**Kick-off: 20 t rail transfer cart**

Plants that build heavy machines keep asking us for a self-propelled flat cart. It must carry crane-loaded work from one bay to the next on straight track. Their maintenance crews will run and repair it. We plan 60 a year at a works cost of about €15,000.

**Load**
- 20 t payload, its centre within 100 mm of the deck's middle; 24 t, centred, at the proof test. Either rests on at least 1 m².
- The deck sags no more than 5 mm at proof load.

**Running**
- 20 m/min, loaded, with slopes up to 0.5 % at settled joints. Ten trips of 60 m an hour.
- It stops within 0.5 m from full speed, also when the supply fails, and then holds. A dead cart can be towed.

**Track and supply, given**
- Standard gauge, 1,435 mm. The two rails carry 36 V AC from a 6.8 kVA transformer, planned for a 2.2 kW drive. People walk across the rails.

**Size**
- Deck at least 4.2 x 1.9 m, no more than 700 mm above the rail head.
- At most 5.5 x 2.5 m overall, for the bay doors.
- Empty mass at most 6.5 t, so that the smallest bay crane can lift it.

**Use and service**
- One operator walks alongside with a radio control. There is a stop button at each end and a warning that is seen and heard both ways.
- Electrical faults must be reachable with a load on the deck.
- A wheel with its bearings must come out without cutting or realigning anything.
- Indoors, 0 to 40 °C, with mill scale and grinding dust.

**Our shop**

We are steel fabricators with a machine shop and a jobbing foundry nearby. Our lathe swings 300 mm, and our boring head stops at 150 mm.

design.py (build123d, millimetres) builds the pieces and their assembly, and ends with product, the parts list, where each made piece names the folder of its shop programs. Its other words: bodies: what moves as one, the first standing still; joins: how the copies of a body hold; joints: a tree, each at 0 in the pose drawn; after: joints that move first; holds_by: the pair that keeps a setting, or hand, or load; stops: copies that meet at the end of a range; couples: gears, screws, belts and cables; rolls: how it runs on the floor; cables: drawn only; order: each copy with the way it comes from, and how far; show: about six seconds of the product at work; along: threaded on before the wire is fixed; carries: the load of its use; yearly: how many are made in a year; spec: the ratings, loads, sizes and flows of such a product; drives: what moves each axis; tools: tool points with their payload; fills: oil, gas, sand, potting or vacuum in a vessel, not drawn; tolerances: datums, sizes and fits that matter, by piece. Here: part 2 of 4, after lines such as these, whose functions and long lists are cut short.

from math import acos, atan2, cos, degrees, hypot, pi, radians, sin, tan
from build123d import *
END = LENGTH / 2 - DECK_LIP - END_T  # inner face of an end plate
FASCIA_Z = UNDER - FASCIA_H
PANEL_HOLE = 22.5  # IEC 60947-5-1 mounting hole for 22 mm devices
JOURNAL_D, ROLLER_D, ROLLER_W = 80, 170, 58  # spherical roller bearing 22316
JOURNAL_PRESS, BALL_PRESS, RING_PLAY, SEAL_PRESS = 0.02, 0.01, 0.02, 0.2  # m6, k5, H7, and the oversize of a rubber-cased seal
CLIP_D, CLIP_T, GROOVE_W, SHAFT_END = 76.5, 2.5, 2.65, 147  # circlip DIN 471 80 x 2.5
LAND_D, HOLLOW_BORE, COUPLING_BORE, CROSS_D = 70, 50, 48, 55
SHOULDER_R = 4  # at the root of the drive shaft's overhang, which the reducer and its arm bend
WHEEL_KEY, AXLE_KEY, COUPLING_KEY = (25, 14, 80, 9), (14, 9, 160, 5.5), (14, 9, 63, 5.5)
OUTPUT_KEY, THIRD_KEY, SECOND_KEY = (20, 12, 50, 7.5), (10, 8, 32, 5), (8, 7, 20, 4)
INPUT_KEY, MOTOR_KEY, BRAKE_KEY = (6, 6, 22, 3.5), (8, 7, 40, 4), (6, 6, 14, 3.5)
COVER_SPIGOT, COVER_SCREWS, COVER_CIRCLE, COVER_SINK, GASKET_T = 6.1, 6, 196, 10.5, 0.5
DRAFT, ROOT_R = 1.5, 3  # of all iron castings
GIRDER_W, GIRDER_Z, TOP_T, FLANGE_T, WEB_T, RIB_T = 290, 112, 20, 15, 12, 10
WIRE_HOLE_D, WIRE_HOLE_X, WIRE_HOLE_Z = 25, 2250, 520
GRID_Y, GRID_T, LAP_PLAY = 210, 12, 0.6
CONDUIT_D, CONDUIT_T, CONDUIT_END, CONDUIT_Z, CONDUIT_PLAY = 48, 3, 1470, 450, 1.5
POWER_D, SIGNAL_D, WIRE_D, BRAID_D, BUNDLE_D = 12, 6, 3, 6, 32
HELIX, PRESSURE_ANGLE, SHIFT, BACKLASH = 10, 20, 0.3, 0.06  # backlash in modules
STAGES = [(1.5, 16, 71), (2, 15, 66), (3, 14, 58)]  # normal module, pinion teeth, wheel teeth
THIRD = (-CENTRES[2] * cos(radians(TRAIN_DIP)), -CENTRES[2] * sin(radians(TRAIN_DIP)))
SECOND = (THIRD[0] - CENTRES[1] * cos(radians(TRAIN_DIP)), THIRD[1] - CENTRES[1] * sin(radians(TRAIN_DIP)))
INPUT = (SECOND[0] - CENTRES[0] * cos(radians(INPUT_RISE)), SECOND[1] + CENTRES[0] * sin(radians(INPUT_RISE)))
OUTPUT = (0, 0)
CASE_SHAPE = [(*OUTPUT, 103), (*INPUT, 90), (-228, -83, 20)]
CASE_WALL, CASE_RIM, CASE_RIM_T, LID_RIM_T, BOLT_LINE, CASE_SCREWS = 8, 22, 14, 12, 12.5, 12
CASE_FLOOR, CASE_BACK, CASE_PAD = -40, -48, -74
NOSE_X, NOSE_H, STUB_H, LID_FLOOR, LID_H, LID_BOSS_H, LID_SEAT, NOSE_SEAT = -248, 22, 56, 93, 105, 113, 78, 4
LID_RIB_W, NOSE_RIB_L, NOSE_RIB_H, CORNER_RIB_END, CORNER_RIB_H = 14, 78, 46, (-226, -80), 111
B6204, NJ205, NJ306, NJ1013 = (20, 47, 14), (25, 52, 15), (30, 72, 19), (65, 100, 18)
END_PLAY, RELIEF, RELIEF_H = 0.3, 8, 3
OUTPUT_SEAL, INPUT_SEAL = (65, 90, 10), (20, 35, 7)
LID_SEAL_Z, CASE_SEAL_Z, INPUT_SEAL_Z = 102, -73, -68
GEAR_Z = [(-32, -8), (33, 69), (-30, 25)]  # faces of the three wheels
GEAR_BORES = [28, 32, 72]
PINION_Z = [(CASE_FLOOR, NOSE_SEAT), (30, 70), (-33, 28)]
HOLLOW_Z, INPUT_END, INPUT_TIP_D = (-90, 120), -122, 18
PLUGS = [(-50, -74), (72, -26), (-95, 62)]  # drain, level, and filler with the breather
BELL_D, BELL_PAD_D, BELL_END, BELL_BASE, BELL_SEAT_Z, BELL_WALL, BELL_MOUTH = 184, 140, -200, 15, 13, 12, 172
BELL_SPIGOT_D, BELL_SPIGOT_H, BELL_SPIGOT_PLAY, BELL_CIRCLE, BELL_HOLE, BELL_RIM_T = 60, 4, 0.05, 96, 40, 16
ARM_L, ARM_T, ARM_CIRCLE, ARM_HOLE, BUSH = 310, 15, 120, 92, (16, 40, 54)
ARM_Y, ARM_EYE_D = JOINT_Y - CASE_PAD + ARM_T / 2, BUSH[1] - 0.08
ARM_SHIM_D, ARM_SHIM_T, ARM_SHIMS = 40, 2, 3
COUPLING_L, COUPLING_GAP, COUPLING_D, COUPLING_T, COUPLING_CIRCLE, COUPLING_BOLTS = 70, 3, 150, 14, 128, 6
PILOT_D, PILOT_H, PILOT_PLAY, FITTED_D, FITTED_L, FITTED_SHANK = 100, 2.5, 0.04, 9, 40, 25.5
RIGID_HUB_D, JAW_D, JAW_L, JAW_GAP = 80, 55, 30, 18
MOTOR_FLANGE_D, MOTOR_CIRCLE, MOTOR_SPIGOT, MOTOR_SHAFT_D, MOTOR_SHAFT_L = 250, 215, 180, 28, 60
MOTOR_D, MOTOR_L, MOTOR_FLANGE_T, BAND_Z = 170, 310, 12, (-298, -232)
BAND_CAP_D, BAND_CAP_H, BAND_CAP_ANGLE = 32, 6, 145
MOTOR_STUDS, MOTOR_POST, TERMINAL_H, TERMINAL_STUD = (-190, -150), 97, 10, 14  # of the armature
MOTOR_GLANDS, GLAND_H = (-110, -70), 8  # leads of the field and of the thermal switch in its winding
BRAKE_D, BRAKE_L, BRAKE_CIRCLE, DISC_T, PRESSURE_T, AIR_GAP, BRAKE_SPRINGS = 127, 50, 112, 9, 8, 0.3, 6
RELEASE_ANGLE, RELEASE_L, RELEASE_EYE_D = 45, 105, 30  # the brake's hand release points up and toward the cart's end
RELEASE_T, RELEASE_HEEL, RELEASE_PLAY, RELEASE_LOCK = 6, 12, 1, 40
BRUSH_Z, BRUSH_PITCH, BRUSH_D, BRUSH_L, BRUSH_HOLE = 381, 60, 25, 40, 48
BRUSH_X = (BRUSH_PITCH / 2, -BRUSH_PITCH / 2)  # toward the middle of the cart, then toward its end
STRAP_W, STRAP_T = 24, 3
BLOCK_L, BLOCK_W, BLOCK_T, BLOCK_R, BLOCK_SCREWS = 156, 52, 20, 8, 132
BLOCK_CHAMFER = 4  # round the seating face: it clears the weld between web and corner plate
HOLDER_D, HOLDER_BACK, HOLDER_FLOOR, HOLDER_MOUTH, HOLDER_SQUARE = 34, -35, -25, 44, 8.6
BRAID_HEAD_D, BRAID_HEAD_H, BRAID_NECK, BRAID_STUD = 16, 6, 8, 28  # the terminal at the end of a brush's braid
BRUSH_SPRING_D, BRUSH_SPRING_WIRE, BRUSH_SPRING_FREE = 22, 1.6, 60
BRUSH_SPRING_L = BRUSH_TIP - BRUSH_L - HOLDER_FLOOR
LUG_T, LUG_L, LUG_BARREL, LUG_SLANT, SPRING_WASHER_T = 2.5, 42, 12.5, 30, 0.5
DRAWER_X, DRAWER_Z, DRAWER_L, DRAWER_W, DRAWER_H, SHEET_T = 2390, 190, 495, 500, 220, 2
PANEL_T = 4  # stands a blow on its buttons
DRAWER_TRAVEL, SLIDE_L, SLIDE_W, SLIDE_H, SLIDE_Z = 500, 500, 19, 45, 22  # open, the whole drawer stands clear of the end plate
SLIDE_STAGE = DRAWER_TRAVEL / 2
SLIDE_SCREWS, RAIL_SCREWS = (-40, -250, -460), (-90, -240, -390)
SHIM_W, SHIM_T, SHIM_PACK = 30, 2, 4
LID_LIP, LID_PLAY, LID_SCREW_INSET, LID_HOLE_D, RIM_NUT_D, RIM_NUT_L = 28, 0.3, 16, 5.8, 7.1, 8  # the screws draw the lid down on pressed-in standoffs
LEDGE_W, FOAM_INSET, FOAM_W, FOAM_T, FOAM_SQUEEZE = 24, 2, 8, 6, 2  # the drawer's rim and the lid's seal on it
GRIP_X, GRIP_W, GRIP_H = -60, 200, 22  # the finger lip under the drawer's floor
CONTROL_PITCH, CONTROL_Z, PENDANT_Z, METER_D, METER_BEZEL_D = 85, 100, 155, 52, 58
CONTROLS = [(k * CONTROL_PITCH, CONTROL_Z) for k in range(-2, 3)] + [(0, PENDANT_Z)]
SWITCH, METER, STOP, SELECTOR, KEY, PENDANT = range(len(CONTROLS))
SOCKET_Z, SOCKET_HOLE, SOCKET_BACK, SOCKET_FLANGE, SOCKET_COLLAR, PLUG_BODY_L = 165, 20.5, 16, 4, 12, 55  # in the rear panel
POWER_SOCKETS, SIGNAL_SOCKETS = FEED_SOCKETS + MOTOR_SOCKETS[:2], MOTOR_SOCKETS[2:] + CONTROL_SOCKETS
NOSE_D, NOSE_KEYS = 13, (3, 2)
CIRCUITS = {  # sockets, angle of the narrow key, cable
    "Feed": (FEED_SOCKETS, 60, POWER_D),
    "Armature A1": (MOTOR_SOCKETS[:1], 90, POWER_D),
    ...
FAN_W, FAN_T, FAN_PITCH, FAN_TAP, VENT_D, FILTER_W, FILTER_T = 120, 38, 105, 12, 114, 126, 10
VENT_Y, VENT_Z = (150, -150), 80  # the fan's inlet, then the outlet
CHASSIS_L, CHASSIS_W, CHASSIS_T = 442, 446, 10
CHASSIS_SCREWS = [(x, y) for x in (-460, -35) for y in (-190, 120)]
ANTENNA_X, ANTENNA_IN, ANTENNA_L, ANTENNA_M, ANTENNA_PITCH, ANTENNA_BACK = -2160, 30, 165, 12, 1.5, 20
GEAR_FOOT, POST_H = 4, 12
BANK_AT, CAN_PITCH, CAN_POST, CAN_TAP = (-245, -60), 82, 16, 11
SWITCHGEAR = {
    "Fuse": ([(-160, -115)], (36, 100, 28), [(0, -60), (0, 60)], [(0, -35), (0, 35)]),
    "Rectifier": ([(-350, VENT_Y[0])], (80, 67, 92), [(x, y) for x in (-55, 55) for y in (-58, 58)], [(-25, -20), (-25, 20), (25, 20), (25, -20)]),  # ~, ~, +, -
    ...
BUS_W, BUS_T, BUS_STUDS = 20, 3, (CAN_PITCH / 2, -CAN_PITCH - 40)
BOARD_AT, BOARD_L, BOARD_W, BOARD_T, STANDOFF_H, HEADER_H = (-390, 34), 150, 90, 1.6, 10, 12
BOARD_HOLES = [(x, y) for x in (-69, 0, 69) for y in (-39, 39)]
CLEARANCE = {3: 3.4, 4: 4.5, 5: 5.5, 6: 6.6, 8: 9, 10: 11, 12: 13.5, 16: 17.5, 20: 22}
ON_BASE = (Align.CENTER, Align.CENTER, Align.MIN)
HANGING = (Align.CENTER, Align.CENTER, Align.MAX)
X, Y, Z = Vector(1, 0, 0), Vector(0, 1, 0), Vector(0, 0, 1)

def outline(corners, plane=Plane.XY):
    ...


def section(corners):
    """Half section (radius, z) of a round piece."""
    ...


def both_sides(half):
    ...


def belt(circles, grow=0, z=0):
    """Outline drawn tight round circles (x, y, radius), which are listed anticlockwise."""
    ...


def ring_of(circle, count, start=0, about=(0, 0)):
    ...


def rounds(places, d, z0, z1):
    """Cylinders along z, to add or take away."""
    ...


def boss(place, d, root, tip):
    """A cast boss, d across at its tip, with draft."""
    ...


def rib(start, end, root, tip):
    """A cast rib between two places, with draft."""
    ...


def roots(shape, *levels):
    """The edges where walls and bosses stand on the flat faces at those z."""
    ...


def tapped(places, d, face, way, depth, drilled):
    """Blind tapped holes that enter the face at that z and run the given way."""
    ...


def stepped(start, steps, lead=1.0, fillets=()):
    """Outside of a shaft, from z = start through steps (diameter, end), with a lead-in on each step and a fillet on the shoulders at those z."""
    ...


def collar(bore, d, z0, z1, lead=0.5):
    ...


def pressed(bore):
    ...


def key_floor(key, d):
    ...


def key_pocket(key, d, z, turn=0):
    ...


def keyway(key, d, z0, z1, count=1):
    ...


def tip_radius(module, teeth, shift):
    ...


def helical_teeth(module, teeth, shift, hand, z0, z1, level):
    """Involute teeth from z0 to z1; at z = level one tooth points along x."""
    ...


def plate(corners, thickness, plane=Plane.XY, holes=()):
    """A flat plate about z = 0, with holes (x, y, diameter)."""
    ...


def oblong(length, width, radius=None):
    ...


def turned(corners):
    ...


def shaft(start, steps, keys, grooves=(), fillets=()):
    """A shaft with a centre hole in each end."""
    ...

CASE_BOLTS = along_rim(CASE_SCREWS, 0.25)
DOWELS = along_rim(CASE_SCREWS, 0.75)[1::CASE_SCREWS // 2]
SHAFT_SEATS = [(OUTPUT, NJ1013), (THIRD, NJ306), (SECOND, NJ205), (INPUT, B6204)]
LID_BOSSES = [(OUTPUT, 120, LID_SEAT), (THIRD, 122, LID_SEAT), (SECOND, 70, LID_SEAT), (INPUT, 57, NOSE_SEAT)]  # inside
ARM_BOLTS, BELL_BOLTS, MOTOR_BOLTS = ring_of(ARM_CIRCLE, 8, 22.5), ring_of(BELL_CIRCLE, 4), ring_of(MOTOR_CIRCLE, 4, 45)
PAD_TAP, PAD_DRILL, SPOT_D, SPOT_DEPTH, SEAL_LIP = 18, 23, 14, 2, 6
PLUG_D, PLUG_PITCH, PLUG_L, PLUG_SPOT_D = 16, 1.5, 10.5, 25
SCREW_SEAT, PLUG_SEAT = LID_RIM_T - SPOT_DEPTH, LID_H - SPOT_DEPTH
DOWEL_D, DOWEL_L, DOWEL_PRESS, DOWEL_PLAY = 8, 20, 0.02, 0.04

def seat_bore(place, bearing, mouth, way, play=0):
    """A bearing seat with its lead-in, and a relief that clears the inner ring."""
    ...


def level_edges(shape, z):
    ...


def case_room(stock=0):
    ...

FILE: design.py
def case_body(stock=0):
    with BuildPart() as part:
        extrude(belt(CASE_SHAPE), CASE_BACK, taper=DRAFT)
        fillet(level_edges(part.part, CASE_BACK), 10)
        extrude(belt(CASE_SHAPE, CASE_RIM + stock * tan(radians(DRAFT)), stock), -CASE_RIM_T - stock, taper=DRAFT)
        for place, d in ((OUTPUT, 144), (THIRD, 106), (SECOND, 78), (INPUT, BELL_PAD_D)):
            add(boss(place, d, CASE_FLOOR, CASE_PAD - stock))
        fillet(roots(part.part, -CASE_RIM_T, CASE_BACK), ROOT_R)
    return part.part


def make_reducer_case():
    with BuildPart() as part:
        add(case_body())
        add(case_room(), mode=Mode.SUBTRACT)
        for place, bearing in SHAFT_SEATS:
            add(seat_bore(place, bearing, CASE_FLOOR, -1), mode=Mode.SUBTRACT)
        for place, seal, z in ((OUTPUT, OUTPUT_SEAL, CASE_SEAL_Z), (INPUT, INPUT_SEAL, INPUT_SEAL_Z)):
            add(rounds([place], seal[1] - SEAL_LIP, CASE_FLOOR, CASE_PAD), mode=Mode.SUBTRACT)
            add(rounds([place], seal[1], z + seal[2], CASE_PAD), mode=Mode.SUBTRACT)
        add(rounds([INPUT], BELL_SPIGOT_D, CASE_PAD, CASE_PAD + BELL_SPIGOT_H + 0.5), mode=Mode.SUBTRACT)
        add(tapped(ARM_BOLTS + ring_of(BELL_CIRCLE, 4, about=INPUT), 10, CASE_PAD, 1, PAD_TAP, PAD_DRILL), mode=Mode.SUBTRACT)
        add(rounds(CASE_BOLTS, 8, 0, -CASE_RIM_T), mode=Mode.SUBTRACT)
        add(rounds(DOWELS, DOWEL_D - DOWEL_PRESS, 0, -CASE_RIM_T), mode=Mode.SUBTRACT)
    return part.part


def nose_step(x, z):
    """All that lies over the lid's low nose."""
    lean = LID_BOSS_H * tan(radians(DRAFT))
    with BuildPart() as part:
        extrude(outline([(x, z, 5), (x + lean, z + LID_BOSS_H), (2 * x, z + LID_BOSS_H), (2 * x, z)], Plane.XZ), 200, both=True)
    return part.part


def lid_room(stock=0):
    with BuildPart() as room:
        extrude(belt(CASE_SHAPE, -CASE_WALL + stock * tan(radians(DRAFT)), -stock), LID_FLOOR + stock, taper=DRAFT)
        fillet(level_edges(room.part, LID_FLOOR), 4)
        add(nose_step(NOSE_X + CASE_WALL, NOSE_H - CASE_WALL), mode=Mode.SUBTRACT)
        for place, d, seat in LID_BOSSES:
            add(boss(place, d, LID_H, seat - stock), mode=Mode.SUBTRACT)
    return room.part


def lid_body(stock=0):
    with BuildPart() as part:
        extrude(belt(CASE_SHAPE), LID_H, taper=DRAFT)
        add(nose_step(NOSE_X, NOSE_H), mode=Mode.SUBTRACT)
        fillet(level_edges(part.part, LID_H), 8)
        extrude(belt(CASE_SHAPE, CASE_RIM + stock * tan(radians(DRAFT)), -stock), LID_RIM_T + stock, taper=DRAFT)
        for place, d in ((OUTPUT, 112), (THIRD, 90), (SECOND, 90)):
            add(boss(place, d, LID_FLOOR, LID_BOSS_H))
        add(boss(INPUT, 60, LID_RIM_T, STUB_H))
        add(rib(INPUT, (INPUT[0] - NOSE_RIB_L, INPUT[1]), LID_RIM_T, NOSE_RIB_H))
        add(rib(SECOND, CORNER_RIB_END, LID_FLOOR, CORNER_RIB_H))
        fillet(roots(part.part, LID_RIM_T, LID_H), ROOT_R)
        fillet([e for e in level_edges(part.part, NOSE_H) if (e.center() - Vector(*INPUT, NOSE_H)).length < NOSE_RIB_L + LID_RIB_W / 2 + 1
                and abs(e.center().Y - INPUT[1]) < LID_RIB_W], ROOT_R)
    return part.part


def make_reducer_lid():
    with BuildPart() as part:
        add(lid_body())
        add(lid_room(), mode=Mode.SUBTRACT)
        split(bisect_by=Plane.XY.offset(GASKET_T))
        for (place, bearing), (_, _, seat) in zip(SHAFT_SEATS, LID_BOSSES):
            add(seat_bore(place, bearing, seat, 1, END_PLAY), mode=Mode.SUBTRACT)
        add(rounds([OUTPUT], OUTPUT_SEAL[1] - SEAL_LIP, LID_SEAT, LID_BOSS_H), mode=Mode.SUBTRACT)
        add(rounds([OUTPUT], OUTPUT_SEAL[1], LID_SEAL_Z, LID_BOSS_H), mode=Mode.SUBTRACT)
        add(rounds(CASE_BOLTS, CLEARANCE[8], 0, LID_RIM_T), mode=Mode.SUBTRACT)
        add(rounds(CASE_BOLTS, SPOT_D, SCREW_SEAT, LID_RIM_T), mode=Mode.SUBTRACT)
        add(rounds(DOWELS, DOWEL_D + DOWEL_PLAY, 0, LID_RIM_T), mode=Mode.SUBTRACT)
        add(rounds(PLUGS, PLUG_D, LID_SEAT, LID_H), mode=Mode.SUBTRACT)
        add(rounds(PLUGS, PLUG_SPOT_D, PLUG_SEAT, LID_BOSS_H), mode=Mode.SUBTRACT)
    return part.part


def make_case_gasket():
    with BuildPart() as part:
        extrude(belt(CASE_SHAPE, CASE_RIM - 1), GASKET_T)
        extrude(belt(CASE_SHAPE, -CASE_WALL), GASKET_T, mode=Mode.SUBTRACT)
        with Locations(*CASE_BOLTS, *DOWELS):
            Hole(CLEARANCE[8] / 2)
    return part.part


BELL_L = CASE_PAD - BELL_END
BELL_OUTSIDE = [(BELL_D / 2, 0), (BELL_MOUTH / 2 + BELL_WALL, BELL_L - BELL_RIM_T, 8), (MOTOR_FLANGE_D / 2, BELL_L - BELL_RIM_T)]
BELL_INSIDE = [(BELL_MOUTH / 2, BELL_L - 5), (BELL_D / 2 - BELL_WALL + 1, BELL_BASE, 6)]
BELL_SEAT = [(BELL_CIRCLE / 2 + 12, BELL_BASE), (BELL_CIRCLE / 2 + 12, BELL_SEAT_Z), (BELL_HOLE / 2, BELL_SEAT_Z)]
BELL_SECTION = [(BELL_HOLE / 2, -BELL_SPIGOT_H), ((BELL_SPIGOT_D - BELL_SPIGOT_PLAY) / 2, -BELL_SPIGOT_H, -0.5), ((BELL_SPIGOT_D - BELL_SPIGOT_PLAY) / 2, 0), *BELL_OUTSIDE,
                (MOTOR_FLANGE_D / 2, BELL_L, -1), ((MOTOR_SPIGOT + BELL_SPIGOT_PLAY) / 2, BELL_L, -0.5), ((MOTOR_SPIGOT + BELL_SPIGOT_PLAY) / 2, BELL_L - 5), *BELL_INSIDE, *BELL_SEAT]


def make_motor_bell():
    """z runs from the reducer toward the motor."""
    with BuildPart() as part:
        revolve(section(BELL_SECTION), Axis.Z)
        add(rounds(BELL_BOLTS, CLEARANCE[10], 0, BELL_BASE), mode=Mode.SUBTRACT)
        add(rounds(MOTOR_BOLTS, 12, BELL_L - BELL_RIM_T - 5, BELL_L), mode=Mode.SUBTRACT)
    return part.part


HANDS = [1, -1, 1]  # of the pinions; the two gears of a shaft lean alike, so that their thrusts oppose
GEAR_KEYS = [SECOND_KEY, THIRD_KEY, OUTPUT_KEY]
GEAR_MID = [sum(z) / 2 for z in GEAR_Z]
PINION_D = [2 * tip_radius(m, teeth, SHIFT) for m, teeth, _ in STAGES]
INPUT_PINION = (INPUT_END, [(pressed(INPUT_TIP_D), INPUT_END + JAW_L), (B6204[0] + BALL_PRESS, PINION_Z[0][0]), (PINION_D[0], PINION_Z[0][1]),
                            (B6204[0] + BALL_PRESS, NOSE_SEAT + B6204[2])], [(INPUT_KEY, INPUT_TIP_D, INPUT_END + JAW_L / 2)])
SECOND_PINION = (CASE_FLOOR - NJ205[2], [(pressed(NJ205[0]), GEAR_Z[0][0]), (pressed(GEAR_BORES[0]), GEAR_Z[0][1]), (33, GEAR_Z[0][1] + 6), (26, PINION_Z[1][0]),
                                         (PINION_D[1], PINION_Z[1][1]), (pressed(NJ205[0]), LID_SEAT + NJ205[2])], [(SECOND_KEY, GEAR_BORES[0], GEAR_MID[0])])
THIRD_PINION = (CASE_FLOOR - NJ306[2], [(pressed(NJ306[0]), CASE_FLOOR), (36, PINION_Z[2][0]), (PINION_D[2], PINION_Z[2][1]), (36, GEAR_Z[1][0]),
                                        (pressed(GEAR_BORES[1]), GEAR_Z[1][1]), (pressed(NJ306[0]), LID_SEAT + NJ306[2])], [(THIRD_KEY, GEAR_BORES[1], GEAR_MID[1])])


def pinion_shaft(stage, start, steps, keys):
    module, teeth, _ = STAGES[stage]
    core = PINION_D[stage] - 4.5 * module - 0.4
    with BuildPart() as part:
        add(shaft(start, [(core if d == PINION_D[stage] else d, end) for d, end in steps], keys))
        add(helical_teeth(module, teeth, SHIFT, HANDS[stage], *PINION_Z[stage], GEAR_MID[stage]))
    return part.part


def make_input_pinion():
    return pinion_shaft(0, *INPUT_PINION)


def make_second_pinion():
    return pinion_shaft(1, *SECOND_PINION)


def make_third_pinion():
    return pinion_shaft(2, *THIRD_PINION)


def gear_wheel(stage):
    module, _, teeth = STAGES[stage]
    half, r = (GEAR_Z[stage][1] - GEAR_Z[stage][0]) / 2, GEAR_BORES[stage] / 2
    with BuildPart() as part:
        add(helical_teeth(module, teeth, -SHIFT, -HANDS[stage], -half, half, 0))
        revolve(section([(0, -half), (r + 0.5, -half), (r, 0.5 - half), (r, half - 0.5), (r + 0.5, half), (0, half)]), Axis.Z, mode=Mode.SUBTRACT)
        add(keyway(GEAR_KEYS[stage], 2 * r, -half, half), mode=Mode.SUBTRACT)
    return part.part


def make_first_gear():
    return gear_wheel(0)


def make_second_gear():
    return gear_wheel(1)


def make_output_gear():
    return gear_wheel(2)


HOLLOW_STEPS = [(pressed(NJ1013[0]), CASE_FLOOR), (79, GEAR_Z[2][0]), (pressed(GEAR_BORES[2]), GEAR_Z[2][1]), (pressed(NJ1013[0]), HOLLOW_Z[1])]
HOLLOW_SECTION = [(HOLLOW_BORE / 2, HOLLOW_Z[0], -1), *stepped(HOLLOW_Z[0], HOLLOW_STEPS)[1:-1], (HOLLOW_BORE / 2, HOLLOW_Z[1], -SHOULDER_R)]
HOLLOW_KEY = (OUTPUT_KEY, GEAR_BORES[2], GEAR_MID[2], 180)
SECOND_SPACER = collar(NJ205[0] + 0.1, 32, 0, GEAR_Z[0][0] - CASE_FLOOR)
THIRD_SPACER = collar(NJ306[0] + 0.1, 40, 0, LID_SEAT - GEAR_Z[1][1])
OUTPUT_SPACER = collar(NJ1013[0] + 0.1, 78, 0, LID_SEAT - GEAR_Z[2][1])


def make_hollow_shaft():
    with BuildPart() as part:
        revolve(section(HOLLOW_SECTION), Axis.Z)
        add(keyway(AXLE_KEY, HOLLOW_BORE, *HOLLOW_Z), mode=Mode.SUBTRACT)
        add(key_pocket(*HOLLOW_KEY), mode=Mode.SUBTRACT)
    return part.part


def make_second_spacer():
    return turned(SECOND_SPACER)


def make_third_spacer():
    return turned(THIRD_SPACER)


def make_output_spacer():
    return turned(OUTPUT_SPACER)


def make_torque_arm():
    with BuildPart() as part:
        extrude(belt([(0, 0, 74), (ARM_L, 0, 38)]), ARM_T / 2, both=True)
        Hole(ARM_HOLE / 2)
        with Locations(*ARM_BOLTS):
            Hole(CLEARANCE[10] / 2)
        with Locations((ARM_L, 0)):
            Hole(ARM_EYE_D / 2)
    return part.part


def make_arm_shim():
    with BuildPart() as part:
        Cylinder(ARM_SHIM_D / 2, ARM_SHIM_T)
        Hole(CLEARANCE[16] / 2)
    return part.part


# ---------------------------------------------------------------- collectors; z runs from the inner web toward the wheel

BLOCK_HOLES, BLOCK_SEATS = [(way * BLOCK_SCREWS / 2, 0) for way in (-1, 1)], [(x, 0) for x in BRUSH_X]
HOLDER_STEPS = [(HOLDER_D + 0.08, 0), (40, 4), (HOLDER_D - 2, HOLDER_MOUTH)]
HOLDER_KNURL = (-18, -4)  # keeps the holder from turning in its block when a terminal nut is tightened
HOLDER_BORE = [(BRUSH_D / 2 + 0.1, HOLDER_MOUTH, -0.5), (BRUSH_D / 2 + 0.1, HOLDER_FLOOR), (0, HOLDER_FLOOR)]


def make_collector_block():
    with BuildPart() as part:
        extrude(outline(oblong(BLOCK_L, BLOCK_W, BLOCK_R)), -BLOCK_T)
        chamfer(part.faces().sort_by(Axis.Z)[-1].edges(), BLOCK_CHAMFER)
        with Locations(*BLOCK_SEATS):
            Hole(HOLDER_D / 2)
        with Locations(*BLOCK_HOLES):
            Hole(CLEARANCE[8] / 2)
    return part.part


def make_brush_holder():
    """The braid's terminal passes through the square hole in its floor, and the nut on the strap draws it tight."""
    with BuildPart() as part:
        revolve(section([*stepped(HOLDER_BACK, HOLDER_STEPS)[:-1], *HOLDER_BORE]), Axis.Z)
        with Locations((0, 0, HOLDER_BACK)):
            Box(HOLDER_SQUARE, HOLDER_SQUARE, HOLDER_FLOOR - HOLDER_BACK, align=ON_BASE, mode=Mode.SUBTRACT)
    return part.part


def make_brush_strap():
    """It joins the two brushes of a wheel."""
    return plate(oblong(BRUSH_PITCH + STRAP_W, STRAP_W, 4), STRAP_T, holes=[(*p, CLEARANCE[8]) for p in BLOCK_SEATS])


def make_brush_spring():
    with BuildPart() as part:
        Cylinder(BRUSH_SPRING_D / 2, BRUSH_SPRING_L, align=ON_BASE)
        Hole(BRUSH_SPRING_D / 2 - BRUSH_SPRING_WIRE)
    return part.part


# ---------------------------------------------------------------- control drawer

SLIDE_HOLES = [(x + END - DRAWER_X, SLIDE_Z) for x in SLIDE_SCREWS]
RIM_HOLES = [(i * (DRAWER_L / 2 - LID_SCREW_INSET), j * (DRAWER_W / 2 - LID_SCREW_INSET)) for i in (-1, 0, 1) for j in (-1, 0, 1) if i or j]
LID_HOLES = [(x - DRAWER_L / 2, y) for x, y in RIM_HOLES]
WALL_TOP, LID_HALF = DRAWER_H - FOAM_T + FOAM_SQUEEZE - PANEL_T, DRAWER_W / 2 + LID_PLAY + SHEET_T
BODY_FOLD = (DRAWER_W / 2, 0, WALL_TOP, [(*p, CLEARANCE[5]) for p in SLIDE_HOLES], [(*p, CLEARANCE[6]) for p in CHASSIS_SCREWS])
LID_FOLD = (LID_HALF, DRAWER_H + SHEET_T, DRAWER_H + SHEET_T - LID_LIP, [], [(*p, LID_HOLE_D) for p in LID_HOLES], LID_PLAY + SHEET_T)
FOLD_RELIEF = 3 * SHEET_T  # a flange ends so far inside the face of the next, clear of its bend


def folded_u(half, base, tip, wall_holes, base_holes, front=None):
    """Sheet bent to a U, open toward tip: half is the outer half width, base the z of its outer face, front the x of a third flange's."""
    inner = base + (SHEET_T if tip > base else -SHEET_T)
    leg = lambda out: [(out, base, 2 * SHEET_T), (out, tip), (out - SHEET_T, tip), (out - SHEET_T, inner, SHEET_T)]
    end = front - FOLD_RELIEF if front else 0
    with BuildPart() as part:
        extrude(outline(both_sides(leg(half)), Plane.YZ.offset(end)), -DRAWER_L - end)
        if front:
            extrude(outline([(end, base), *leg(front), (end, inner)], Plane.XZ), half - FOLD_RELIEF, both=True)
        for x, z, d in wall_holes:
            with Locations(Location((x, 0, z), (90, 0, 0))):
                Cylinder(d / 2, 4 * half, mode=Mode.SUBTRACT)
        for x, y, d in base_holes:
            with Locations((x, y, base)):
                Hole(d / 2)
    return part.part


def make_drawer_body():
    return folded_u(*BODY_FOLD)


def make_drawer_lid():
    return folded_u(*LID_FOLD)  # its front lip laps over the panel


def drawer_border(inset, width, thickness):
    """A strip that runs round the drawer's top, so far inside its walls."""
    with BuildPart() as part:
        extrude(outline(oblong(DRAWER_L - 2 * inset, DRAWER_W - 2 * inset)), thickness / 2, both=True)
        extrude(outline(oblong(DRAWER_L - 2 * (inset + width), DRAWER_W - 2 * (inset + width), 2)), thickness, both=True, mode=Mode.SUBTRACT)
    return part.part


def make_drawer_rim():
    with BuildPart() as part:  # seats the lid's seal and backs the front panel
        add(drawer_border(0, LEDGE_W, PANEL_T))
        with Locations(*RIM_HOLES):
            Hole(RIM_NUT_D / 2)
    return part.part


def make_finger_lip():
    return plate(both_sides([(GRIP_W / 2, -GRIP_H, 10), (GRIP_W / 2, 0)]), PANEL_T)


def make_slide_shim():
    """It drops over its screw."""
    with BuildPart() as part:
        extrude(outline(oblong(SHIM_W, SHIM_W, 3)), SHIM_T / 2, both=True)
        with BuildSketch(), Locations((SHIM_W / 2, 0)):
            SlotCenterToCenter(SHIM_W, CLEARANCE[5])
        extrude(amount=SHIM_T, both=True, mode=Mode.SUBTRACT)
    return part.part


def drawer_panel(thickness, holes):
    half = DRAWER_W / 2 - SHEET_T
    return plate(both_sides([(half, SHEET_T, SHEET_T), (half, WALL_TOP)]), thickness, holes=holes)


def make_front_panel():
    return drawer_panel(PANEL_T, [(*p, METER_D + 0.5 if k == METER else PANEL_HOLE) for k, p in enumerate(CONTROLS)])


FAN_HOLES = oblong(FAN_PITCH, FAN_PITCH)


def make_rear_panel():
    vents = [(y + dy, VENT_Z + dz, d) for y in VENT_Y for dy, dz, d in [(0, 0, VENT_D), *[(*p, CLEARANCE[4]) for p in FAN_HOLES]]]
    return drawer_panel(SHEET_T, [(y, SOCKET_Z, SOCKET_HOLE) for y in POWER_SOCKETS + SIGNAL_SOCKETS] + vents)


GEAR_SCREWS = [(x + dx, y + dy) for places, _, screws, _ in SWITCHGEAR.values() for x, y in places for dx, dy in screws]
STANDOFFS = [(BOARD_AT[0] + x, BOARD_AT[1] + y) for x, y in BOARD_HOLES]
CHASSIS_TAPS = [(*p, 6) for p in CHASSIS_SCREWS] + [(*p, 5) for p in GEAR_SCREWS] + [(*p, 3) for p in STANDOFFS]


def make_chassis():
    corners = [(x - DRAWER_L / 2, y, r) for x, y, r in oblong(CHASSIS_L, CHASSIS_W, 8)]
    return plate(corners, CHASSIS_T, holes=CHASSIS_TAPS)  # spreads the controller's heat into the fan's air


BUS_HOLES = [(k * CAN_PITCH, 0) for k in (-1, 0, 1)]


def make_busbar():
    """It joins one pole of the three capacitors. The supply comes in at one stud, and the controller is fed from the other."""
    ends = (BUS_STUDS[1] - BUS_W * 0.6, CAN_PITCH + BUS_W / 2)
    corners = [(x + sum(ends) / 2, y, r) for x, y, r in oblong(ends[1] - ends[0], BUS_W, 4)]
    return plate(corners, BUS_T, holes=[(*p, CLEARANCE[6]) for p in BUS_HOLES] + [(x, 0, CLEARANCE[8]) for x in BUS_STUDS])


def make_relay_board():
    with BuildPart() as part:
        extrude(outline(oblong(BOARD_L, BOARD_W)), BOARD_T)
        with Locations(*BOARD_HOLES):
            Hole(1.6)
    return part.part


# ---------------------------------------------------------------- bought parts

HEADS = {3: (5.5, 2.5), 4: (7, 3), 5: (8.5, 4), 6: (10, 5), 8: (13, 6), 10: (16, 8), 20: (30, 17)}  # ISO 4762: head, key
WASHERS = {5: (5.3, 10, 1), 8: (8.4, 16, 1.6), 16: (17, 30, 3), 20: (21, 37, 3)}  # ISO 7089: bore, outside, thickness
HEXAGONS = {4: (7, 2.8, 3.2), 8: (13, 5.3, 6.8), 10: (16, 6.4, 8.4), 12: (18, 7.5, 10.8), 16: (24, 10, 14.8), 20: (30, 12.5, 18)}  # flats, bolt head, nut


def hexagon(flats, z0, z1):
    with BuildPart() as part:
        with BuildSketch(Plane.XY.offset(z0)):
            RegularPolygon(flats / 2, 6, major_radius=False)
        extrude(amount=z1 - z0)
    return part.part


def shank(d, length):
    return [(0, -length), (d / 2, -length, -min(0.6, d / 8)), (d / 2, 0)]


def make_cap_screw(d, length):
    with BuildPart() as part:
        revolve(section([*shank(d, length), (HEADS[d][0] / 2, 0), (HEADS[d][0] / 2, d, -d / 10), (0, d)]), Axis.Z)
        add(hexagon(HEADS[d][1], 0.45 * d, d), mode=Mode.SUBTRACT)
    return part.part


def make_button_screw(d, length):
    head, high = {5: (9.5, 2.75), 6: (10.5, 3.3)}[d]
    with BuildPart() as part:
        revolve(section([*shank(d, length), (head / 2, 0), (head / 2, high / 4), (head / 3, 0.8 * high), (head / 4.5, high), (0, high)]), Axis.Z)
        add(hexagon(d - 2, 0.4 * high, high), mode=Mode.SUBTRACT)
    return part.part


def make_hex_bolt(d, length):
    with BuildPart() as part:
        revolve(section([*shank(d, length), (0, 0)]), Axis.Z)
        add(hexagon(HEXAGONS[d][0], 0, HEXAGONS[d][1]))
    return part.part


def make_fitted_bolt():
    with BuildPart() as part:
        revolve(section([*shank(8, FITTED_L)[:2], (4, -FITTED_SHANK), (FITTED_D / 2, 1 - FITTED_SHANK), (FITTED_D / 2, 0), (0, 0)]), Axis.Z)
        add(hexagon(HEXAGONS[8][0], 0, HEXAGONS[8][1]))
    return part.part


def ring_nut(d, flats, height):
    with BuildPart() as part:
        add(hexagon(flats, 0, height))
        Hole(d / 2)
    return part.part


def make_nut(d):
    return ring_nut(d, HEXAGONS[d][0], HEXAGONS[d][2])


def make_lock_nut(d):
    flats, _, height = HEXAGONS[d]
    crown, top = 0.47 * flats, height + max(0.3 * d, 1.8)
    with BuildPart() as part:
        add(hexagon(flats, 0, height))
        revolve(section([(0, 1), (crown, 1), (crown, top, -0.07 * flats), (0, top)]), Axis.Z)
        Hole(d / 2)
    return part.part


def make_washer(d):
    bore, outside, thickness = WASHERS[d]
    return turned([(bore / 2, 0), (outside / 2, 0), (outside / 2, thickness), (bore / 2, thickness)])

def make_spring_washer():
    bore, outside, _ = WASHERS[8]
    return turned([(bore / 2, 0), (outside / 2, 0), (outside / 2, SPRING_WASHER_T), (bore / 2, SPRING_WASHER_T)])


def make_dowel():
    return turned(stepped(0, [(DOWEL_D, DOWEL_L)], 0.8))


def make_rim_standoff():
    return turned([(2.5, 0), (RIM_NUT_D / 2, 0), (RIM_NUT_D / 2, RIM_NUT_L), (2.5, RIM_NUT_L)])


def make_key(key):
    with BuildPart() as part:
        with BuildSketch(Plane(origin=(0, 0, 0), x_dir=Z, z_dir=X)):
            SlotOverall(key[2], key[0])
        extrude(amount=key[1])
    return part.part


def make_circlip():
    with BuildPart() as part:
        with BuildSketch():
            with Locations((-1.5, 0)):
                Circle(CLIP_D / 2 + 5.9)
            with Locations(*[(CLIP_D / 2 + 4.3, way * 7) for way in (-1, 1)]):
                Circle(4.3)
                Circle(1.5, mode=Mode.SUBTRACT)
            Circle(CLIP_D / 2, mode=Mode.SUBTRACT)
            Rectangle(CLIP_D, 5, align=(Align.MIN, Align.CENTER), mode=Mode.SUBTRACT)
        extrude(amount=CLIP_T)
    return part.part


RACE_R, CAGE_W, INNER_RING_R = 77, 48, 51


def make_roller_inner():
    """Inner ring with its two rows of rollers."""
    r, half = RACE_R - 0.05, CAGE_W / 2
    edge, mid = (r * r - half * half) ** 0.5, ROLLER_W / 2
    with BuildPart() as part:
        with BuildSketch(Plane.XZ):
            with BuildLine():
                Polyline((edge, mid - half), (INNER_RING_R, mid - half), (INNER_RING_R, 0), (JOURNAL_D / 2 + 1, 0), (JOURNAL_D / 2, 1),
                         (JOURNAL_D / 2, ROLLER_W - 1), (JOURNAL_D / 2 + 1, ROLLER_W), (INNER_RING_R, ROLLER_W), (INNER_RING_R, mid + half), (edge, mid + half))
                ThreePointArc((edge, mid + half), (r, mid), (edge, mid - half))
            make_face()
        revolve(axis=Axis.Z)
    return part.part


def make_roller_outer():
    with BuildPart() as part:
        revolve(section(collar(2 * INNER_RING_R + 20, ROLLER_D, 0, ROLLER_W, 1)), Axis.Z)
        with Locations((0, 0, ROLLER_W / 2)):
            Sphere(RACE_R, mode=Mode.SUBTRACT)
    return part.part


def ball_split(bearing):
    return round(bearing[0] + 0.32 * (bearing[1] - bearing[0]), 1)


def make_ball_inner(bearing):
    r, land, width = bearing[0] / 2, ball_split(bearing) / 2, bearing[2]
    return turned([(r, 0, -0.6), (land, 0), (land, width), (r, width, -0.6)])


def make_ball_outer(bearing):
    bore, r, width = ball_split(bearing) / 2 + 0.3, bearing[1] / 2, bearing[2]
    return turned([(bore, 0), (r, 0, -0.3), (r, width, -0.3), (bore, width)])


ROLLERS = {NJ205: (31.5, 7.5, 9), NJ306: (40.5, 11, 12), NJ1013: (74.5, 8, 9)}  # the inner raceway, and a roller's diameter and length
RIB_SHARE, ROLLER_PLAY = 0.2, 0.02


def make_nj_inner(bearing):
    """Its one rib is on top."""
    (bore, _, width), (race, d, length) = bearing, ROLLERS[bearing]
    rib_r, rib_z = race / 2 + RIB_SHARE * d, (width + length) / 2 + ROLLER_PLAY
    return turned([(bore / 2, 0, -0.6), (race / 2, 0, -0.6), (race / 2, rib_z), (rib_r, rib_z), (rib_r, width), (bore / 2, width, -0.6)])


def make_nj_outer(bearing):
    (_, outside, width), (race, d, length) = bearing, ROLLERS[bearing]
    rib_r, row_r, low, high = race / 2 + (1 - RIB_SHARE) * d, race / 2 + ROLLER_PLAY, (width - length) / 2, (width + length) / 2
    return turned([(rib_r, 0), (outside / 2, 0, -0.3), (outside / 2, width, -0.3), (rib_r, width), (rib_r, high), (row_r, high), (row_r, low), (rib_r, low)])


def make_lip_seal(seal):
    r, out, w = seal[0] / 2, (seal[1] + SEAL_PRESS) / 2, seal[2]
    return turned([(r, 0), (out, 0, -0.5), (out, w, -0.5), (out - 2, w), (out - 2, 2), (r + 3, 2), (r + 3, w - 2), (r, w - 2), (r, w - 3), (r + 1, w / 3), (r, 1)])


def make_grease_nipple():
    with BuildPart() as part:
        add(rounds([(0, 0)], 10, -7, 0))
        add(hexagon(11, 0, 12))
        with Locations(Location((0, 0, 7), (0, 90, 0))):
            add(turned([(0, 0), (2.3, 0), (2.3, 10), (3.25, 12), (2, 15), (0, 15)]))
    return part.part


def make_oil_plug():
    with BuildPart() as part:
        revolve(section([*shank(PLUG_D, PLUG_L), (10.5, 0), (10.5, 4.5, -0.5), (0, 4.5)]), Axis.Z)
        add(hexagon(8, -3, 4.5), mode=Mode.SUBTRACT)
    return part.part


def make_breather():
    with BuildPart() as part:
        revolve(section([*shank(PLUG_D, PLUG_L), (10, 0), (10, 2), (5, 2), (5, 12), (7, 12), (7, 18, 2), (0, 18)]), Axis.Z)
        add(hexagon(19, 1.5, 9))
    return part.part


def make_rubber_bush():
    return turned(collar(BUSH[0] + 0.2, BUSH[1], -BUSH[2] / 2, BUSH[2] / 2, 1))


def make_coupling_hub():
    """z runs from the face of the coupling's flange."""
    back = COUPLING_GAP + COUPLING_L
    with BuildPart() as part:
        revolve(section([(COUPLING_BORE / 2, COUPLING_GAP, -1), (36, COUPLING_GAP), (36, 28), (44, 28, -2), (44, 43, -2), (36, 43), (36, back, -1), (COUPLING_BORE / 2, back, -1)]), Axis.Z)
        with Locations((0, 0, 30)), PolarLocations(44, 24):
            Box(6, 5.6, 11, align=ON_BASE)
        add(keyway(COUPLING_KEY, COUPLING_BORE, 0, back), mode=Mode.SUBTRACT)
    return part.part


def make_coupling_sleeve():
    """It slides back on its hub to let the cross shaft's pilot pass."""
    with BuildPart() as part:
        revolve(section([(44.2, COUPLING_GAP), (PILOT_D / 2, COUPLING_GAP), (PILOT_D / 2, 0, -0.5), (COUPLING_D / 2, 0), (COUPLING_D / 2, COUPLING_T, -1),
                         (53, COUPLING_T), (53, 55, -2), (36.1, 55), (36.1, 46), (44.2, 46)]), Axis.Z)
        with PolarLocations(44, 24):
            Box(6.6, 5.7, 46, align=ON_BASE, mode=Mode.SUBTRACT)
        with Locations(*ring_of(COUPLING_CIRCLE, COUPLING_BOLTS)):
            Hole(FITTED_D / 2)
    return part.part


def make_rigid_hub():
    back, pilot = COUPLING_GAP + COUPLING_L, (PILOT_D - PILOT_PLAY) / 2
    with BuildPart() as part:
        revolve(section([(COUPLING_BORE / 2, 0, -1), (pilot - 6, 0), (pilot - 6, -PILOT_H), (pilot, -PILOT_H, -0.5), (pilot, 0), (COUPLING_D / 2, 0),
                         (COUPLING_D / 2, COUPLING_T, -1), (RIGID_HUB_D / 2, COUPLING_T, 4), (RIGID_HUB_D / 2, back, -1), (COUPLING_BORE / 2, back, -1)]), Axis.Z)
        add(keyway(COUPLING_KEY, COUPLING_BORE, 0, back), mode=Mode.SUBTRACT)
        with Locations(*ring_of(COUPLING_CIRCLE, COUPLING_BOLTS)):
            Hole(FITTED_D / 2)
    return part.part


def sectors(count, start, r0, r1, height):
    """Jaws or legs, each a sixteenth of a turn wide."""
    with BuildPart() as part:
        for k in range(count):
            plane = Plane.XZ.rotated((0, 0, start + 360 * k / count - 11.25))
            revolve(outline([(r0, 0), (r1, 0), (r1, height), (r0, height)], plane), Axis.Z, 22.5)
    return part.part


def jaw_hub(bore, key):
    with BuildPart() as part:
        revolve(section([(bore / 2, -JAW_L, -0.5), (JAW_D / 2, -JAW_L, -1), (JAW_D / 2, 0), (bore / 2, 0)]), Axis.Z)
        add(sectors(4, 22.5, 17.5, JAW_D / 2, JAW_GAP - 2))
        add(keyway(key, bore, -JAW_L, 0), mode=Mode.SUBTRACT)
    return part.part


def make_input_hub():
    return jaw_hub(INPUT_TIP_D, INPUT_KEY)


def make_motor_hub():
    return jaw_hub(MOTOR_SHAFT_D - 0.03, MOTOR_KEY)


def make_spider():
    with BuildPart() as part:
        add(sectors(8, 0, 15, JAW_D / 2 - 0.5, JAW_GAP))
        revolve(section([(12, 0), (17.3, 0), (17.3, JAW_GAP), (12, JAW_GAP)]), Axis.Z)
    return part.part


BRAKE_BOLTS, BRAKE_SHAFT_D = ring_of(BRAKE_CIRCLE, 3, 90), 20
BRAKE_SPRING_PLACES, RELEASE_RODS = ring_of(102, BRAKE_SPRINGS), ring_of(BRAKE_CIRCLE, 2, RELEASE_ANGLE + 90)


def make_motor_frame():
    """Yoke, end shields, four field poles and brushes. The shaft points along z from the flange's face."""
    r = MOTOR_D / 2
    with BuildPart() as part:
        revolve(section([(15.05, 4), (MOTOR_SPIGOT / 2, 4, -0.5), (MOTOR_SPIGOT / 2, 0), (MOTOR_FLANGE_D / 2, 0), (MOTOR_FLANGE_D / 2, -MOTOR_FLANGE_T, -1),
                         (r, -MOTOR_FLANGE_T, 5), (r, -MOTOR_L, 8), (12.55, -MOTOR_L), (12.55, -284), (30, -284), (30, -294), (r - 11, -294),
                         (r - 11, -16), (34, -16), (34, -28), (15.05, -28)]), Axis.Z)
        for k in range(4):
            plane = Plane.XZ.rotated((0, 0, 90 * k - 30))
            revolve(outline([(54, -190), (r - 10, -205), (r - 10, -55), (54, -70)], plane), Axis.Z, 60)
        with Locations((0, 0, -255)), PolarLocations(57, 4):
            Box(38, 12, 25)
        with Locations(*[Location((0, r - 2, z), (-90, 0, 0)) for z in MOTOR_STUDS + MOTOR_GLANDS]):
            Cylinder(12, MOTOR_POST - TERMINAL_H - r + 2, align=ON_BASE)
        add(rounds(MOTOR_BOLTS, CLEARANCE[12], 0, -MOTOR_FLANGE_T), mode=Mode.SUBTRACT)
        add(rounds(BRAKE_BOLTS, 6, -MOTOR_L, 13 - MOTOR_L), mode=Mode.SUBTRACT)
    return part.part


def make_motor_armature():
    """Shaft, fan, laminated core with its winding heads, and commutator."""
    steps = [(BRAKE_SHAFT_D + 0.02, -MOTOR_L - 0.5), (25, -283.5), (32, -275), (75.8, -232), (92, -190), (106, -70), (92, -52), (36, -46), (136, -34), (36, -28.5),
             (30, 0), (MOTOR_SHAFT_D, MOTOR_SHAFT_L)]
    with BuildPart() as part:
        revolve(section(stepped(-MOTOR_L - 30, steps, 0.5)), Axis.Z)
        with Locations((key_floor(MOTOR_KEY, MOTOR_SHAFT_D), 0, MOTOR_SHAFT_L - 5 - MOTOR_KEY[2] / 2)):
            add(make_key(MOTOR_KEY))
        with Locations((key_floor(BRAKE_KEY, BRAKE_SHAFT_D), 0, -MOTOR_L - 2 - BRAKE_KEY[2] / 2)):
            add(make_key(BRAKE_KEY))
    return part.part


def make_motor_terminal():
    """An M8 stud in its insulating bush."""
    return turned(stepped(-TERMINAL_H, [(22, 0), (8, TERMINAL_STUD)], 0.6))


def make_motor_gland():
    with BuildPart() as part:
        add(hexagon(17, -TERMINAL_H, 0))
        revolve(section([(0, 0), (8, 0), (8, GLAND_H, 4), (0, GLAND_H)]), Axis.Z)
    return part.part


def make_motor_band():
    with BuildPart() as part:
        revolve(section([(MOTOR_D / 2, BAND_Z[0]), (MOTOR_D / 2 + 1.5, BAND_Z[0]), (MOTOR_D / 2 + 1.5, BAND_Z[1]), (MOTOR_D / 2, BAND_Z[1])]), Axis.Z)
        with Locations(*[(-MOTOR_D / 2 - 5, y, sum(BAND_Z) / 2) for y in (-9, 9)]):  # the buckle
            Box(9, 6, 44)
        with Locations(Plane((0, 0, sum(BAND_Z) / 2), z_dir=X.rotate(Axis.Z, BAND_CAP_ANGLE))):  # the inspection cap
            add(turned([(0, 0), (BAND_CAP_D / 2, 0), (BAND_CAP_D / 2, MOTOR_D / 2 + BAND_CAP_H, 2), (0, MOTOR_D / 2 + BAND_CAP_H)]))
        add(rounds([(0, 0)], MOTOR_D, *BAND_Z), mode=Mode.SUBTRACT)
    return part.part


MAGNET_Z = DISC_T + PRESSURE_T + AIR_GAP  # the brake's z runs from the motor's rear shield


def make_brake_magnet():
    with BuildPart() as part:
        revolve(section([(16, MAGNET_Z), (28, MAGNET_Z), (28, BRAKE_L - 10), (43, BRAKE_L - 10), (43, MAGNET_Z), (BRAKE_D / 2, MAGNET_Z),
                         (BRAKE_D / 2, BRAKE_L, -2), (16, BRAKE_L)]), Axis.Z)
        add(rounds(BRAKE_BOLTS, 11, 0, MAGNET_Z))
        add(rounds(BRAKE_BOLTS, CLEARANCE[6], 0, BRAKE_L), mode=Mode.SUBTRACT)
        add(rounds(RELEASE_RODS, CLEARANCE[5], 0, BRAKE_L), mode=Mode.SUBTRACT)
        add(rounds(BRAKE_SPRING_PLACES, 9, MAGNET_Z, MAGNET_Z + 20), mode=Mode.SUBTRACT)
    return part.part


def make_brake_coil():
    return turned([(28, MAGNET_Z + 1), (43, MAGNET_Z + 1), (43, BRAKE_L - 10), (28, BRAKE_L - 10)])


def make_brake_spring():
    return turned([(2.8, 0), (4.2, 0), (4.2, 20 + AIR_GAP), (2.8, 20 + AIR_GAP)])


def make_brake_plate():
    with BuildPart() as part:
        revolve(section(collar(46, BRAKE_D, DISC_T, DISC_T + PRESSURE_T)), Axis.Z)
        with Locations(*BRAKE_BOLTS):
            Hole(5.6)
        with Locations(*RELEASE_RODS):
            Hole(2.5)
    return part.part


def make_release_lever():
    """It lies on the magnet's back. A pull of 70 N on its eye rocks it on its heel, and its two rods draw the plate off the disc."""
    arm, half = 8, BRAKE_CIRCLE / 2 + 6
    with BuildPart() as part:
        with BuildSketch():
            add(outline([(-RELEASE_HEEL, -half, 3), (arm, -half, 3), (arm, -arm, 8), (RELEASE_L, -arm), (RELEASE_L, arm), (arm, arm, 8), (arm, half, 3), (-RELEASE_HEEL, half, 3)]))
            with Locations((RELEASE_L, 0)):
                Circle(RELEASE_EYE_D / 2)
                Circle(RELEASE_EYE_D / 2 - 5, mode=Mode.SUBTRACT)
        extrude(amount=RELEASE_T)
        with Locations(*ring_of(BRAKE_CIRCLE, 2, 90)):
            Hole(CLEARANCE[6] / 2)
        with Locations((RELEASE_LOCK, 0)):
            Hole(3)
    return part.part


def make_release_rod():
    """Screwed into the plate. Its head stands clear of the lever, so that the plate can follow the disc's wear."""
    head = BRAKE_L + RELEASE_T + RELEASE_PLAY
    with BuildPart() as part:
        add(rounds([(0, 0)], 5, DISC_T + 1, head))
        add(hexagon(10, head, head + 4))
    return part.part


def make_release_spring():
    """A wave washer under the rod's head keeps the lever lying on the magnet."""
    return turned([(2.7, 0), (5.5, 0), (5.5, RELEASE_PLAY), (2.7, RELEASE_PLAY)])


def make_release_screw():
    """A wing screw in the lever. Seven turns jack the lever off the magnet, and hold the brake open while the cart is towed."""
    with BuildPart() as part:
        revolve(section([*shank(6, 16), (6, 0), (4.5, 8), (0, 8)]), Axis.Z)
        extrude(outline(both_sides([(4, 2), (16, 9, 3), (13, 16, 3), (3, 8)]), Plane.XZ), 1.2, both=True)
    return part.part


def make_brake_switch():
    """A microswitch under the magnet, which feels the plate lift."""
    with BuildPart() as part:
        with Locations((0, -BRAKE_D / 2, MAGNET_Z)):
            Box(12, 16, 26, align=(Align.CENTER, Align.CENTER, Align.MIN))
            with Locations((0, -2, 0)):
                Box(5, 2, PRESSURE_T / 2, align=HANGING)
        add(rounds([(0, 0)], BRAKE_D, 0, BRAKE_L), mode=Mode.SUBTRACT)
    return part.part


def brake_spline(play, z0, z1):
    with BuildPart() as part:
        with BuildSketch(Plane.XY.offset(z0)):
            Circle(17 + play)
            with PolarLocations(17, 16):
                Rectangle(5 + 2 * play, 3.4 + play)
        extrude(amount=z1 - z0)
    return part.part


def make_brake_disc():
    with BuildPart() as part:
        Cylinder(48, DISC_T, align=ON_BASE)
        add(brake_spline(0.1, 0, DISC_T), mode=Mode.SUBTRACT)
    return part.part


def make_brake_hub():
    with BuildPart() as part:
        add(brake_spline(0, 0.5, 16))
        Hole(BRAKE_SHAFT_D / 2)
        add(keyway(BRAKE_KEY, BRAKE_SHAFT_D, 0, 16), mode=Mode.SUBTRACT)
    return part.part


def make_brush():
    return turned(stepped(0, [(BRUSH_D, BRUSH_L)]))


def make_brush_terminal():
    """The braid is swaged into its head, and its square neck keeps it from turning."""
    with BuildPart() as part:
        revolve(section([*shank(8, BRAID_STUD), (BRAID_HEAD_D / 2, 0), (BRAID_HEAD_D / 2, BRAID_HEAD_H, -1), (0, BRAID_HEAD_H)]), Axis.Z)
        Box(HOLDER_SQUARE - 0.2, HOLDER_SQUARE - 0.2, BRAID_NECK, align=HANGING)
    return part.part


def make_cable_lug():
    with BuildPart() as part:
        extrude(outline([(-8, -8, 7), (10, -8), (20, -LUG_BARREL / 3), (20, LUG_BARREL / 3), (10, 8), (-8, 8, 7)]), LUG_T)
        Hole(4.2)
        with Locations(Location((17, 0, LUG_BARREL / 2 + 0.3), (0, 90, 0))):
            Cylinder(LUG_BARREL / 2, LUG_L - 17, align=ON_BASE)
    return part.part


def make_conduit_plug(bundle, swell=2.3):
    r, lip = CONDUIT_D / 2 - CONDUIT_T + swell, CONDUIT_D / 2 + 2
    with BuildPart() as part:
        revolve(section([(0, -25), (r, -25, -3), (r, 0), (lip, 0), (lip, 5, 2), (0, 5)]), Axis.Z)
        for x, y, d in bundle:
            with Locations((x, y)):
                Hole(d / 2 + 0.1)
    return part.part


def make_cable_clip(d):
    """The origin lies on the lower edge of the rib, and the cable runs along x."""
    jaw, drop, width = GRID_T / 2 - 0.1, FASCIA_Z - CONDUIT_Z, 14
    with BuildPart() as part:
        extrude(outline(both_sides([(jaw, 0), (jaw, 20), (jaw + 1, 20), (jaw + 1, -1)]), Plane.XZ), width / 2, both=True)
        with BuildSketch(Plane.YZ):
            Rectangle(1.5, drop, align=(Align.CENTER, Align.MAX))
            with Locations((0, -drop)):
                Circle(d / 2 + 1.6)
                Circle(d / 2 + 0.1, mode=Mode.SUBTRACT)
        extrude(amount=jaw, both=True)
    return part.part


def make_lid_seal():
    return drawer_border(FOAM_INSET, FOAM_W, FOAM_T)


def make_grommet():
    r, half, bore = WIRE_HOLE_D / 2, WEB_T / 2, SIGNAL_D + 2.5  # for three cables
    return turned([(bore, -half - 3), (r + 2, -half - 3, -1), (r + 2, -half), (r, -half), (r, half), (r + 2, half), (r + 2, half + 3, -1), (bore, half + 3)])


def plug_nose(circuit, play):
    """The keyed nose of a plug, or its room in the socket."""
    with BuildPart() as part:
        with BuildSketch(Plane.XY.offset(SOCKET_FLANGE + 2 - play)):
            Circle(NOSE_D / 2 + play)
            for angle, width in zip((0, CIRCUITS[circuit][1]), NOSE_KEYS):
                with PolarLocations(NOSE_D / 2, 1, angle):
                    Rectangle(2 + 2 * play, width + 2 * play)
        extrude(amount=SOCKET_COLLAR - 2 + play)
    return part.part


def make_socket(circuit):
    with BuildPart() as part:
        revolve(section([*shank(20, SOCKET_BACK), (10, SOCKET_FLANGE + SOCKET_COLLAR, -0.6), (0, SOCKET_FLANGE + SOCKET_COLLAR)]), Axis.Z)
        add(hexagon(24, 0, SOCKET_FLANGE))
        add(plug_nose(circuit, 0.1), mode=Mode.SUBTRACT)
    return part.part


def make_plug(circuit):
    """Its ring screws on to the socket's collar."""
    seat, tail = SOCKET_FLANGE + SOCKET_COLLAR, CIRCUITS[circuit][2] / 2 + 2.5
    with BuildPart() as part:
        revolve(section([(0, seat), (10, seat), (10, SOCKET_FLANGE + 2), (13, SOCKET_FLANGE + 2), (13, seat + 6, -1), (11, seat + 6), (tail, PLUG_BODY_L, 2), (0, PLUG_BODY_L)]), Axis.Z)
        add(plug_nose(circuit, 0))
    return part.part


def make_fan():
    with BuildPart() as part:
        extrude(outline(oblong(FAN_W, FAN_W, 7)), FAN_T)
        Hole(VENT_D / 2 + 1)
        Cylinder(25, FAN_T - 2, align=ON_BASE)
        with PolarLocations(0, 2, angular_range=180):  # struts
            Box(FAN_W - 2, 4, 4, align=ON_BASE)
        with Locations((0, 0, FAN_T / 2 + 2)), PolarLocations(38, 7):
            Box(34, 26, 1.6, rotation=(40, 0, 0))
        add(rounds(FAN_HOLES, 4, 0, FAN_TAP), mode=Mode.SUBTRACT)
    return part.part


def make_air_filter():
    """A slotted guard."""
    with BuildPart() as part:
        extrude(outline(oblong(FILTER_W, FILTER_W, 8)), FILTER_T)
        Cylinder(VENT_D / 2, FILTER_T - 2, align=ON_BASE, mode=Mode.SUBTRACT)
        with BuildSketch():
            with GridLocations(7, 0, 15, 1):
                Rectangle(5, VENT_D)
            Circle(VENT_D / 2 - 2, mode=Mode.INTERSECT)
        extrude(amount=FILTER_T, mode=Mode.SUBTRACT)
        with Locations(*FAN_HOLES):
            Hole(CLEARANCE[4] / 2)
    return part.part


def make_antenna():
    """A springy whip. The lead's plug screws on to the end of its stud."""
    with BuildPart() as part:
        revolve(section([*shank(ANTENNA_M, ANTENNA_BACK), (7, 0), (6, 14), (1.5, 24), (1.5, ANTENNA_L, 1), (0, ANTENNA_L)]), Axis.Z)
        add(hexagon(17, 0, 5))
    return part.part


BARREL_L = 40


def panel_device(head):
    """A 22 mm device: its head stands on z = 0, its threaded barrel with the contacts lies behind."""
    return turned([*shank(22, BARREL_L), *head])


def make_stop_button():
    return panel_device([(15, 0), (15, 8), (10, 9), (10, 15), (20, 17), (20, 25, 4), (10, 28), (0, 28)])


def make_voltmeter():
    r = METER_BEZEL_D / 2
    return turned([*shank(METER_D, BARREL_L), (r, 0), (r, 7, 3), (r - 7, 7), (r - 9, 4), (0, 4)])


def make_pendant_socket():
    """With its dust cap on."""
    return panel_device([(19, 0), (19, 3), (14, 3), (14, 5), (17, 5), (17, 16, 3), (0, 16)])


def rotary_switch(grip):
    with BuildPart() as part:
        add(panel_device([(15, 0), (15, 8, -1.5), (11, 8), (11, 11), (0, 11)]))
        with Locations((0, 0, 11)):
            Box(*grip, align=ON_BASE)
        fillet(part.faces().sort_by(Axis.Z)[-1].edges().sort_by(SortBy.LENGTH)[:2], 4)
    return part.part


def make_key_switch():
    return rotary_switch((2.5, 20, 18))


def make_speed_selector():
    return rotary_switch((7, 22, 13))


SWITCH_DEPTH, SWITCH_POLES, SWITCH_STROKE, KNOB_Z = 90, (-20, 20), 6, 22


def make_main_switch():
    with BuildPart() as part:
        with Locations((0, 0, -PANEL_T)):
            Box(70, 56, SWITCH_DEPTH - POST_H, align=HANGING)
        fillet(part.edges().filter_by(Axis.Z), 6)
        add(rounds([(x, 0) for x in SWITCH_POLES], 14, -PANEL_T - SWITCH_DEPTH, -PANEL_T - 1))
        revolve(section([(0, -PANEL_T), (11, -PANEL_T), (11, 9, -0.6), (0, 9)]), Axis.Z)
        revolve(section([(0, -12 - SWITCH_STROKE), (8.05, -12 - SWITCH_STROKE), (8.05, -8), (6.05, -8), (6.05, 9), (0, 9)]), Axis.Z, mode=Mode.SUBTRACT)
    return part.part


def make_main_switch_plunger():
    """Pulled out it is on; a blow on the knob cuts the supply. It latches in both places."""
    return turned([(0, -12), (8, -12), (8, -8), (6, -8), (6, KNOB_Z), (4, KNOB_Z), (4, KNOB_Z + 10, -0.6), (0, KNOB_Z + 10)])


def make_main_switch_knob():
    return turned([(4, 0), (10, 0), (28, 8), (28, 20, 6), (14, 23), (0, 23), (0, 12), (4, 12)])


ALARM_D, ALARM_BASE, ALARM_H = 76, 16, 56


def make_alarm_base():
    return turned([*shank(22, 24), (ALARM_D / 2, 0), (ALARM_D / 2, ALARM_BASE, -1.5), (0, ALARM_BASE)])


def make_alarm_lens():
    with BuildPart() as part:
        revolve(section([(0, ALARM_BASE), (ALARM_D / 2 - 2, ALARM_BASE), (ALARM_D / 2 - 4, ALARM_H, 9), (0, ALARM_H)]), Axis.Z)
        with Locations((0, 0, ALARM_H)), PolarLocations(15, 6):  # sound slots
            Box(14, 3, 3, align=HANGING, mode=Mode.SUBTRACT)
    return part.part


SLIDE_STOP, SLIDE_TAP, SLIDE_PLAY = 10, 6, 0.1
# The T-shaped track inside the outer and the middle member: y of its mouth, shoulder and floor, and half the height of its neck and head
OUTER_TRACK, MIDDLE_TRACK = (3, 5, 13, 17.5, 20), (1.5, 4, 8, 12, 14.5)


def slide_member(start, track, play=0):
    """x runs forward to the slide's front end, y outward from the drawer. A tab at the rear runs in a slot, whose ends are the stops."""
    _, shoulder, floor, neck, head = track
    half = [(start, neck - play), (shoulder + play, neck - play), (shoulder + play, head - play), (floor - play, head - play)]
    with BuildPart() as part:
        extrude(outline([*half, *[(y, -z) for y, z in reversed(half)]], Plane.YZ), -SLIDE_L)
        with Locations((SLIDE_STOP - SLIDE_L, floor - 1.5, head - 1)):
            Box(SLIDE_STOP + (0 if play else SLIDE_STAGE), 2.4 - 2 * play, 3 - play, align=(Align.MIN, Align.CENTER, Align.MIN))
    return part.part
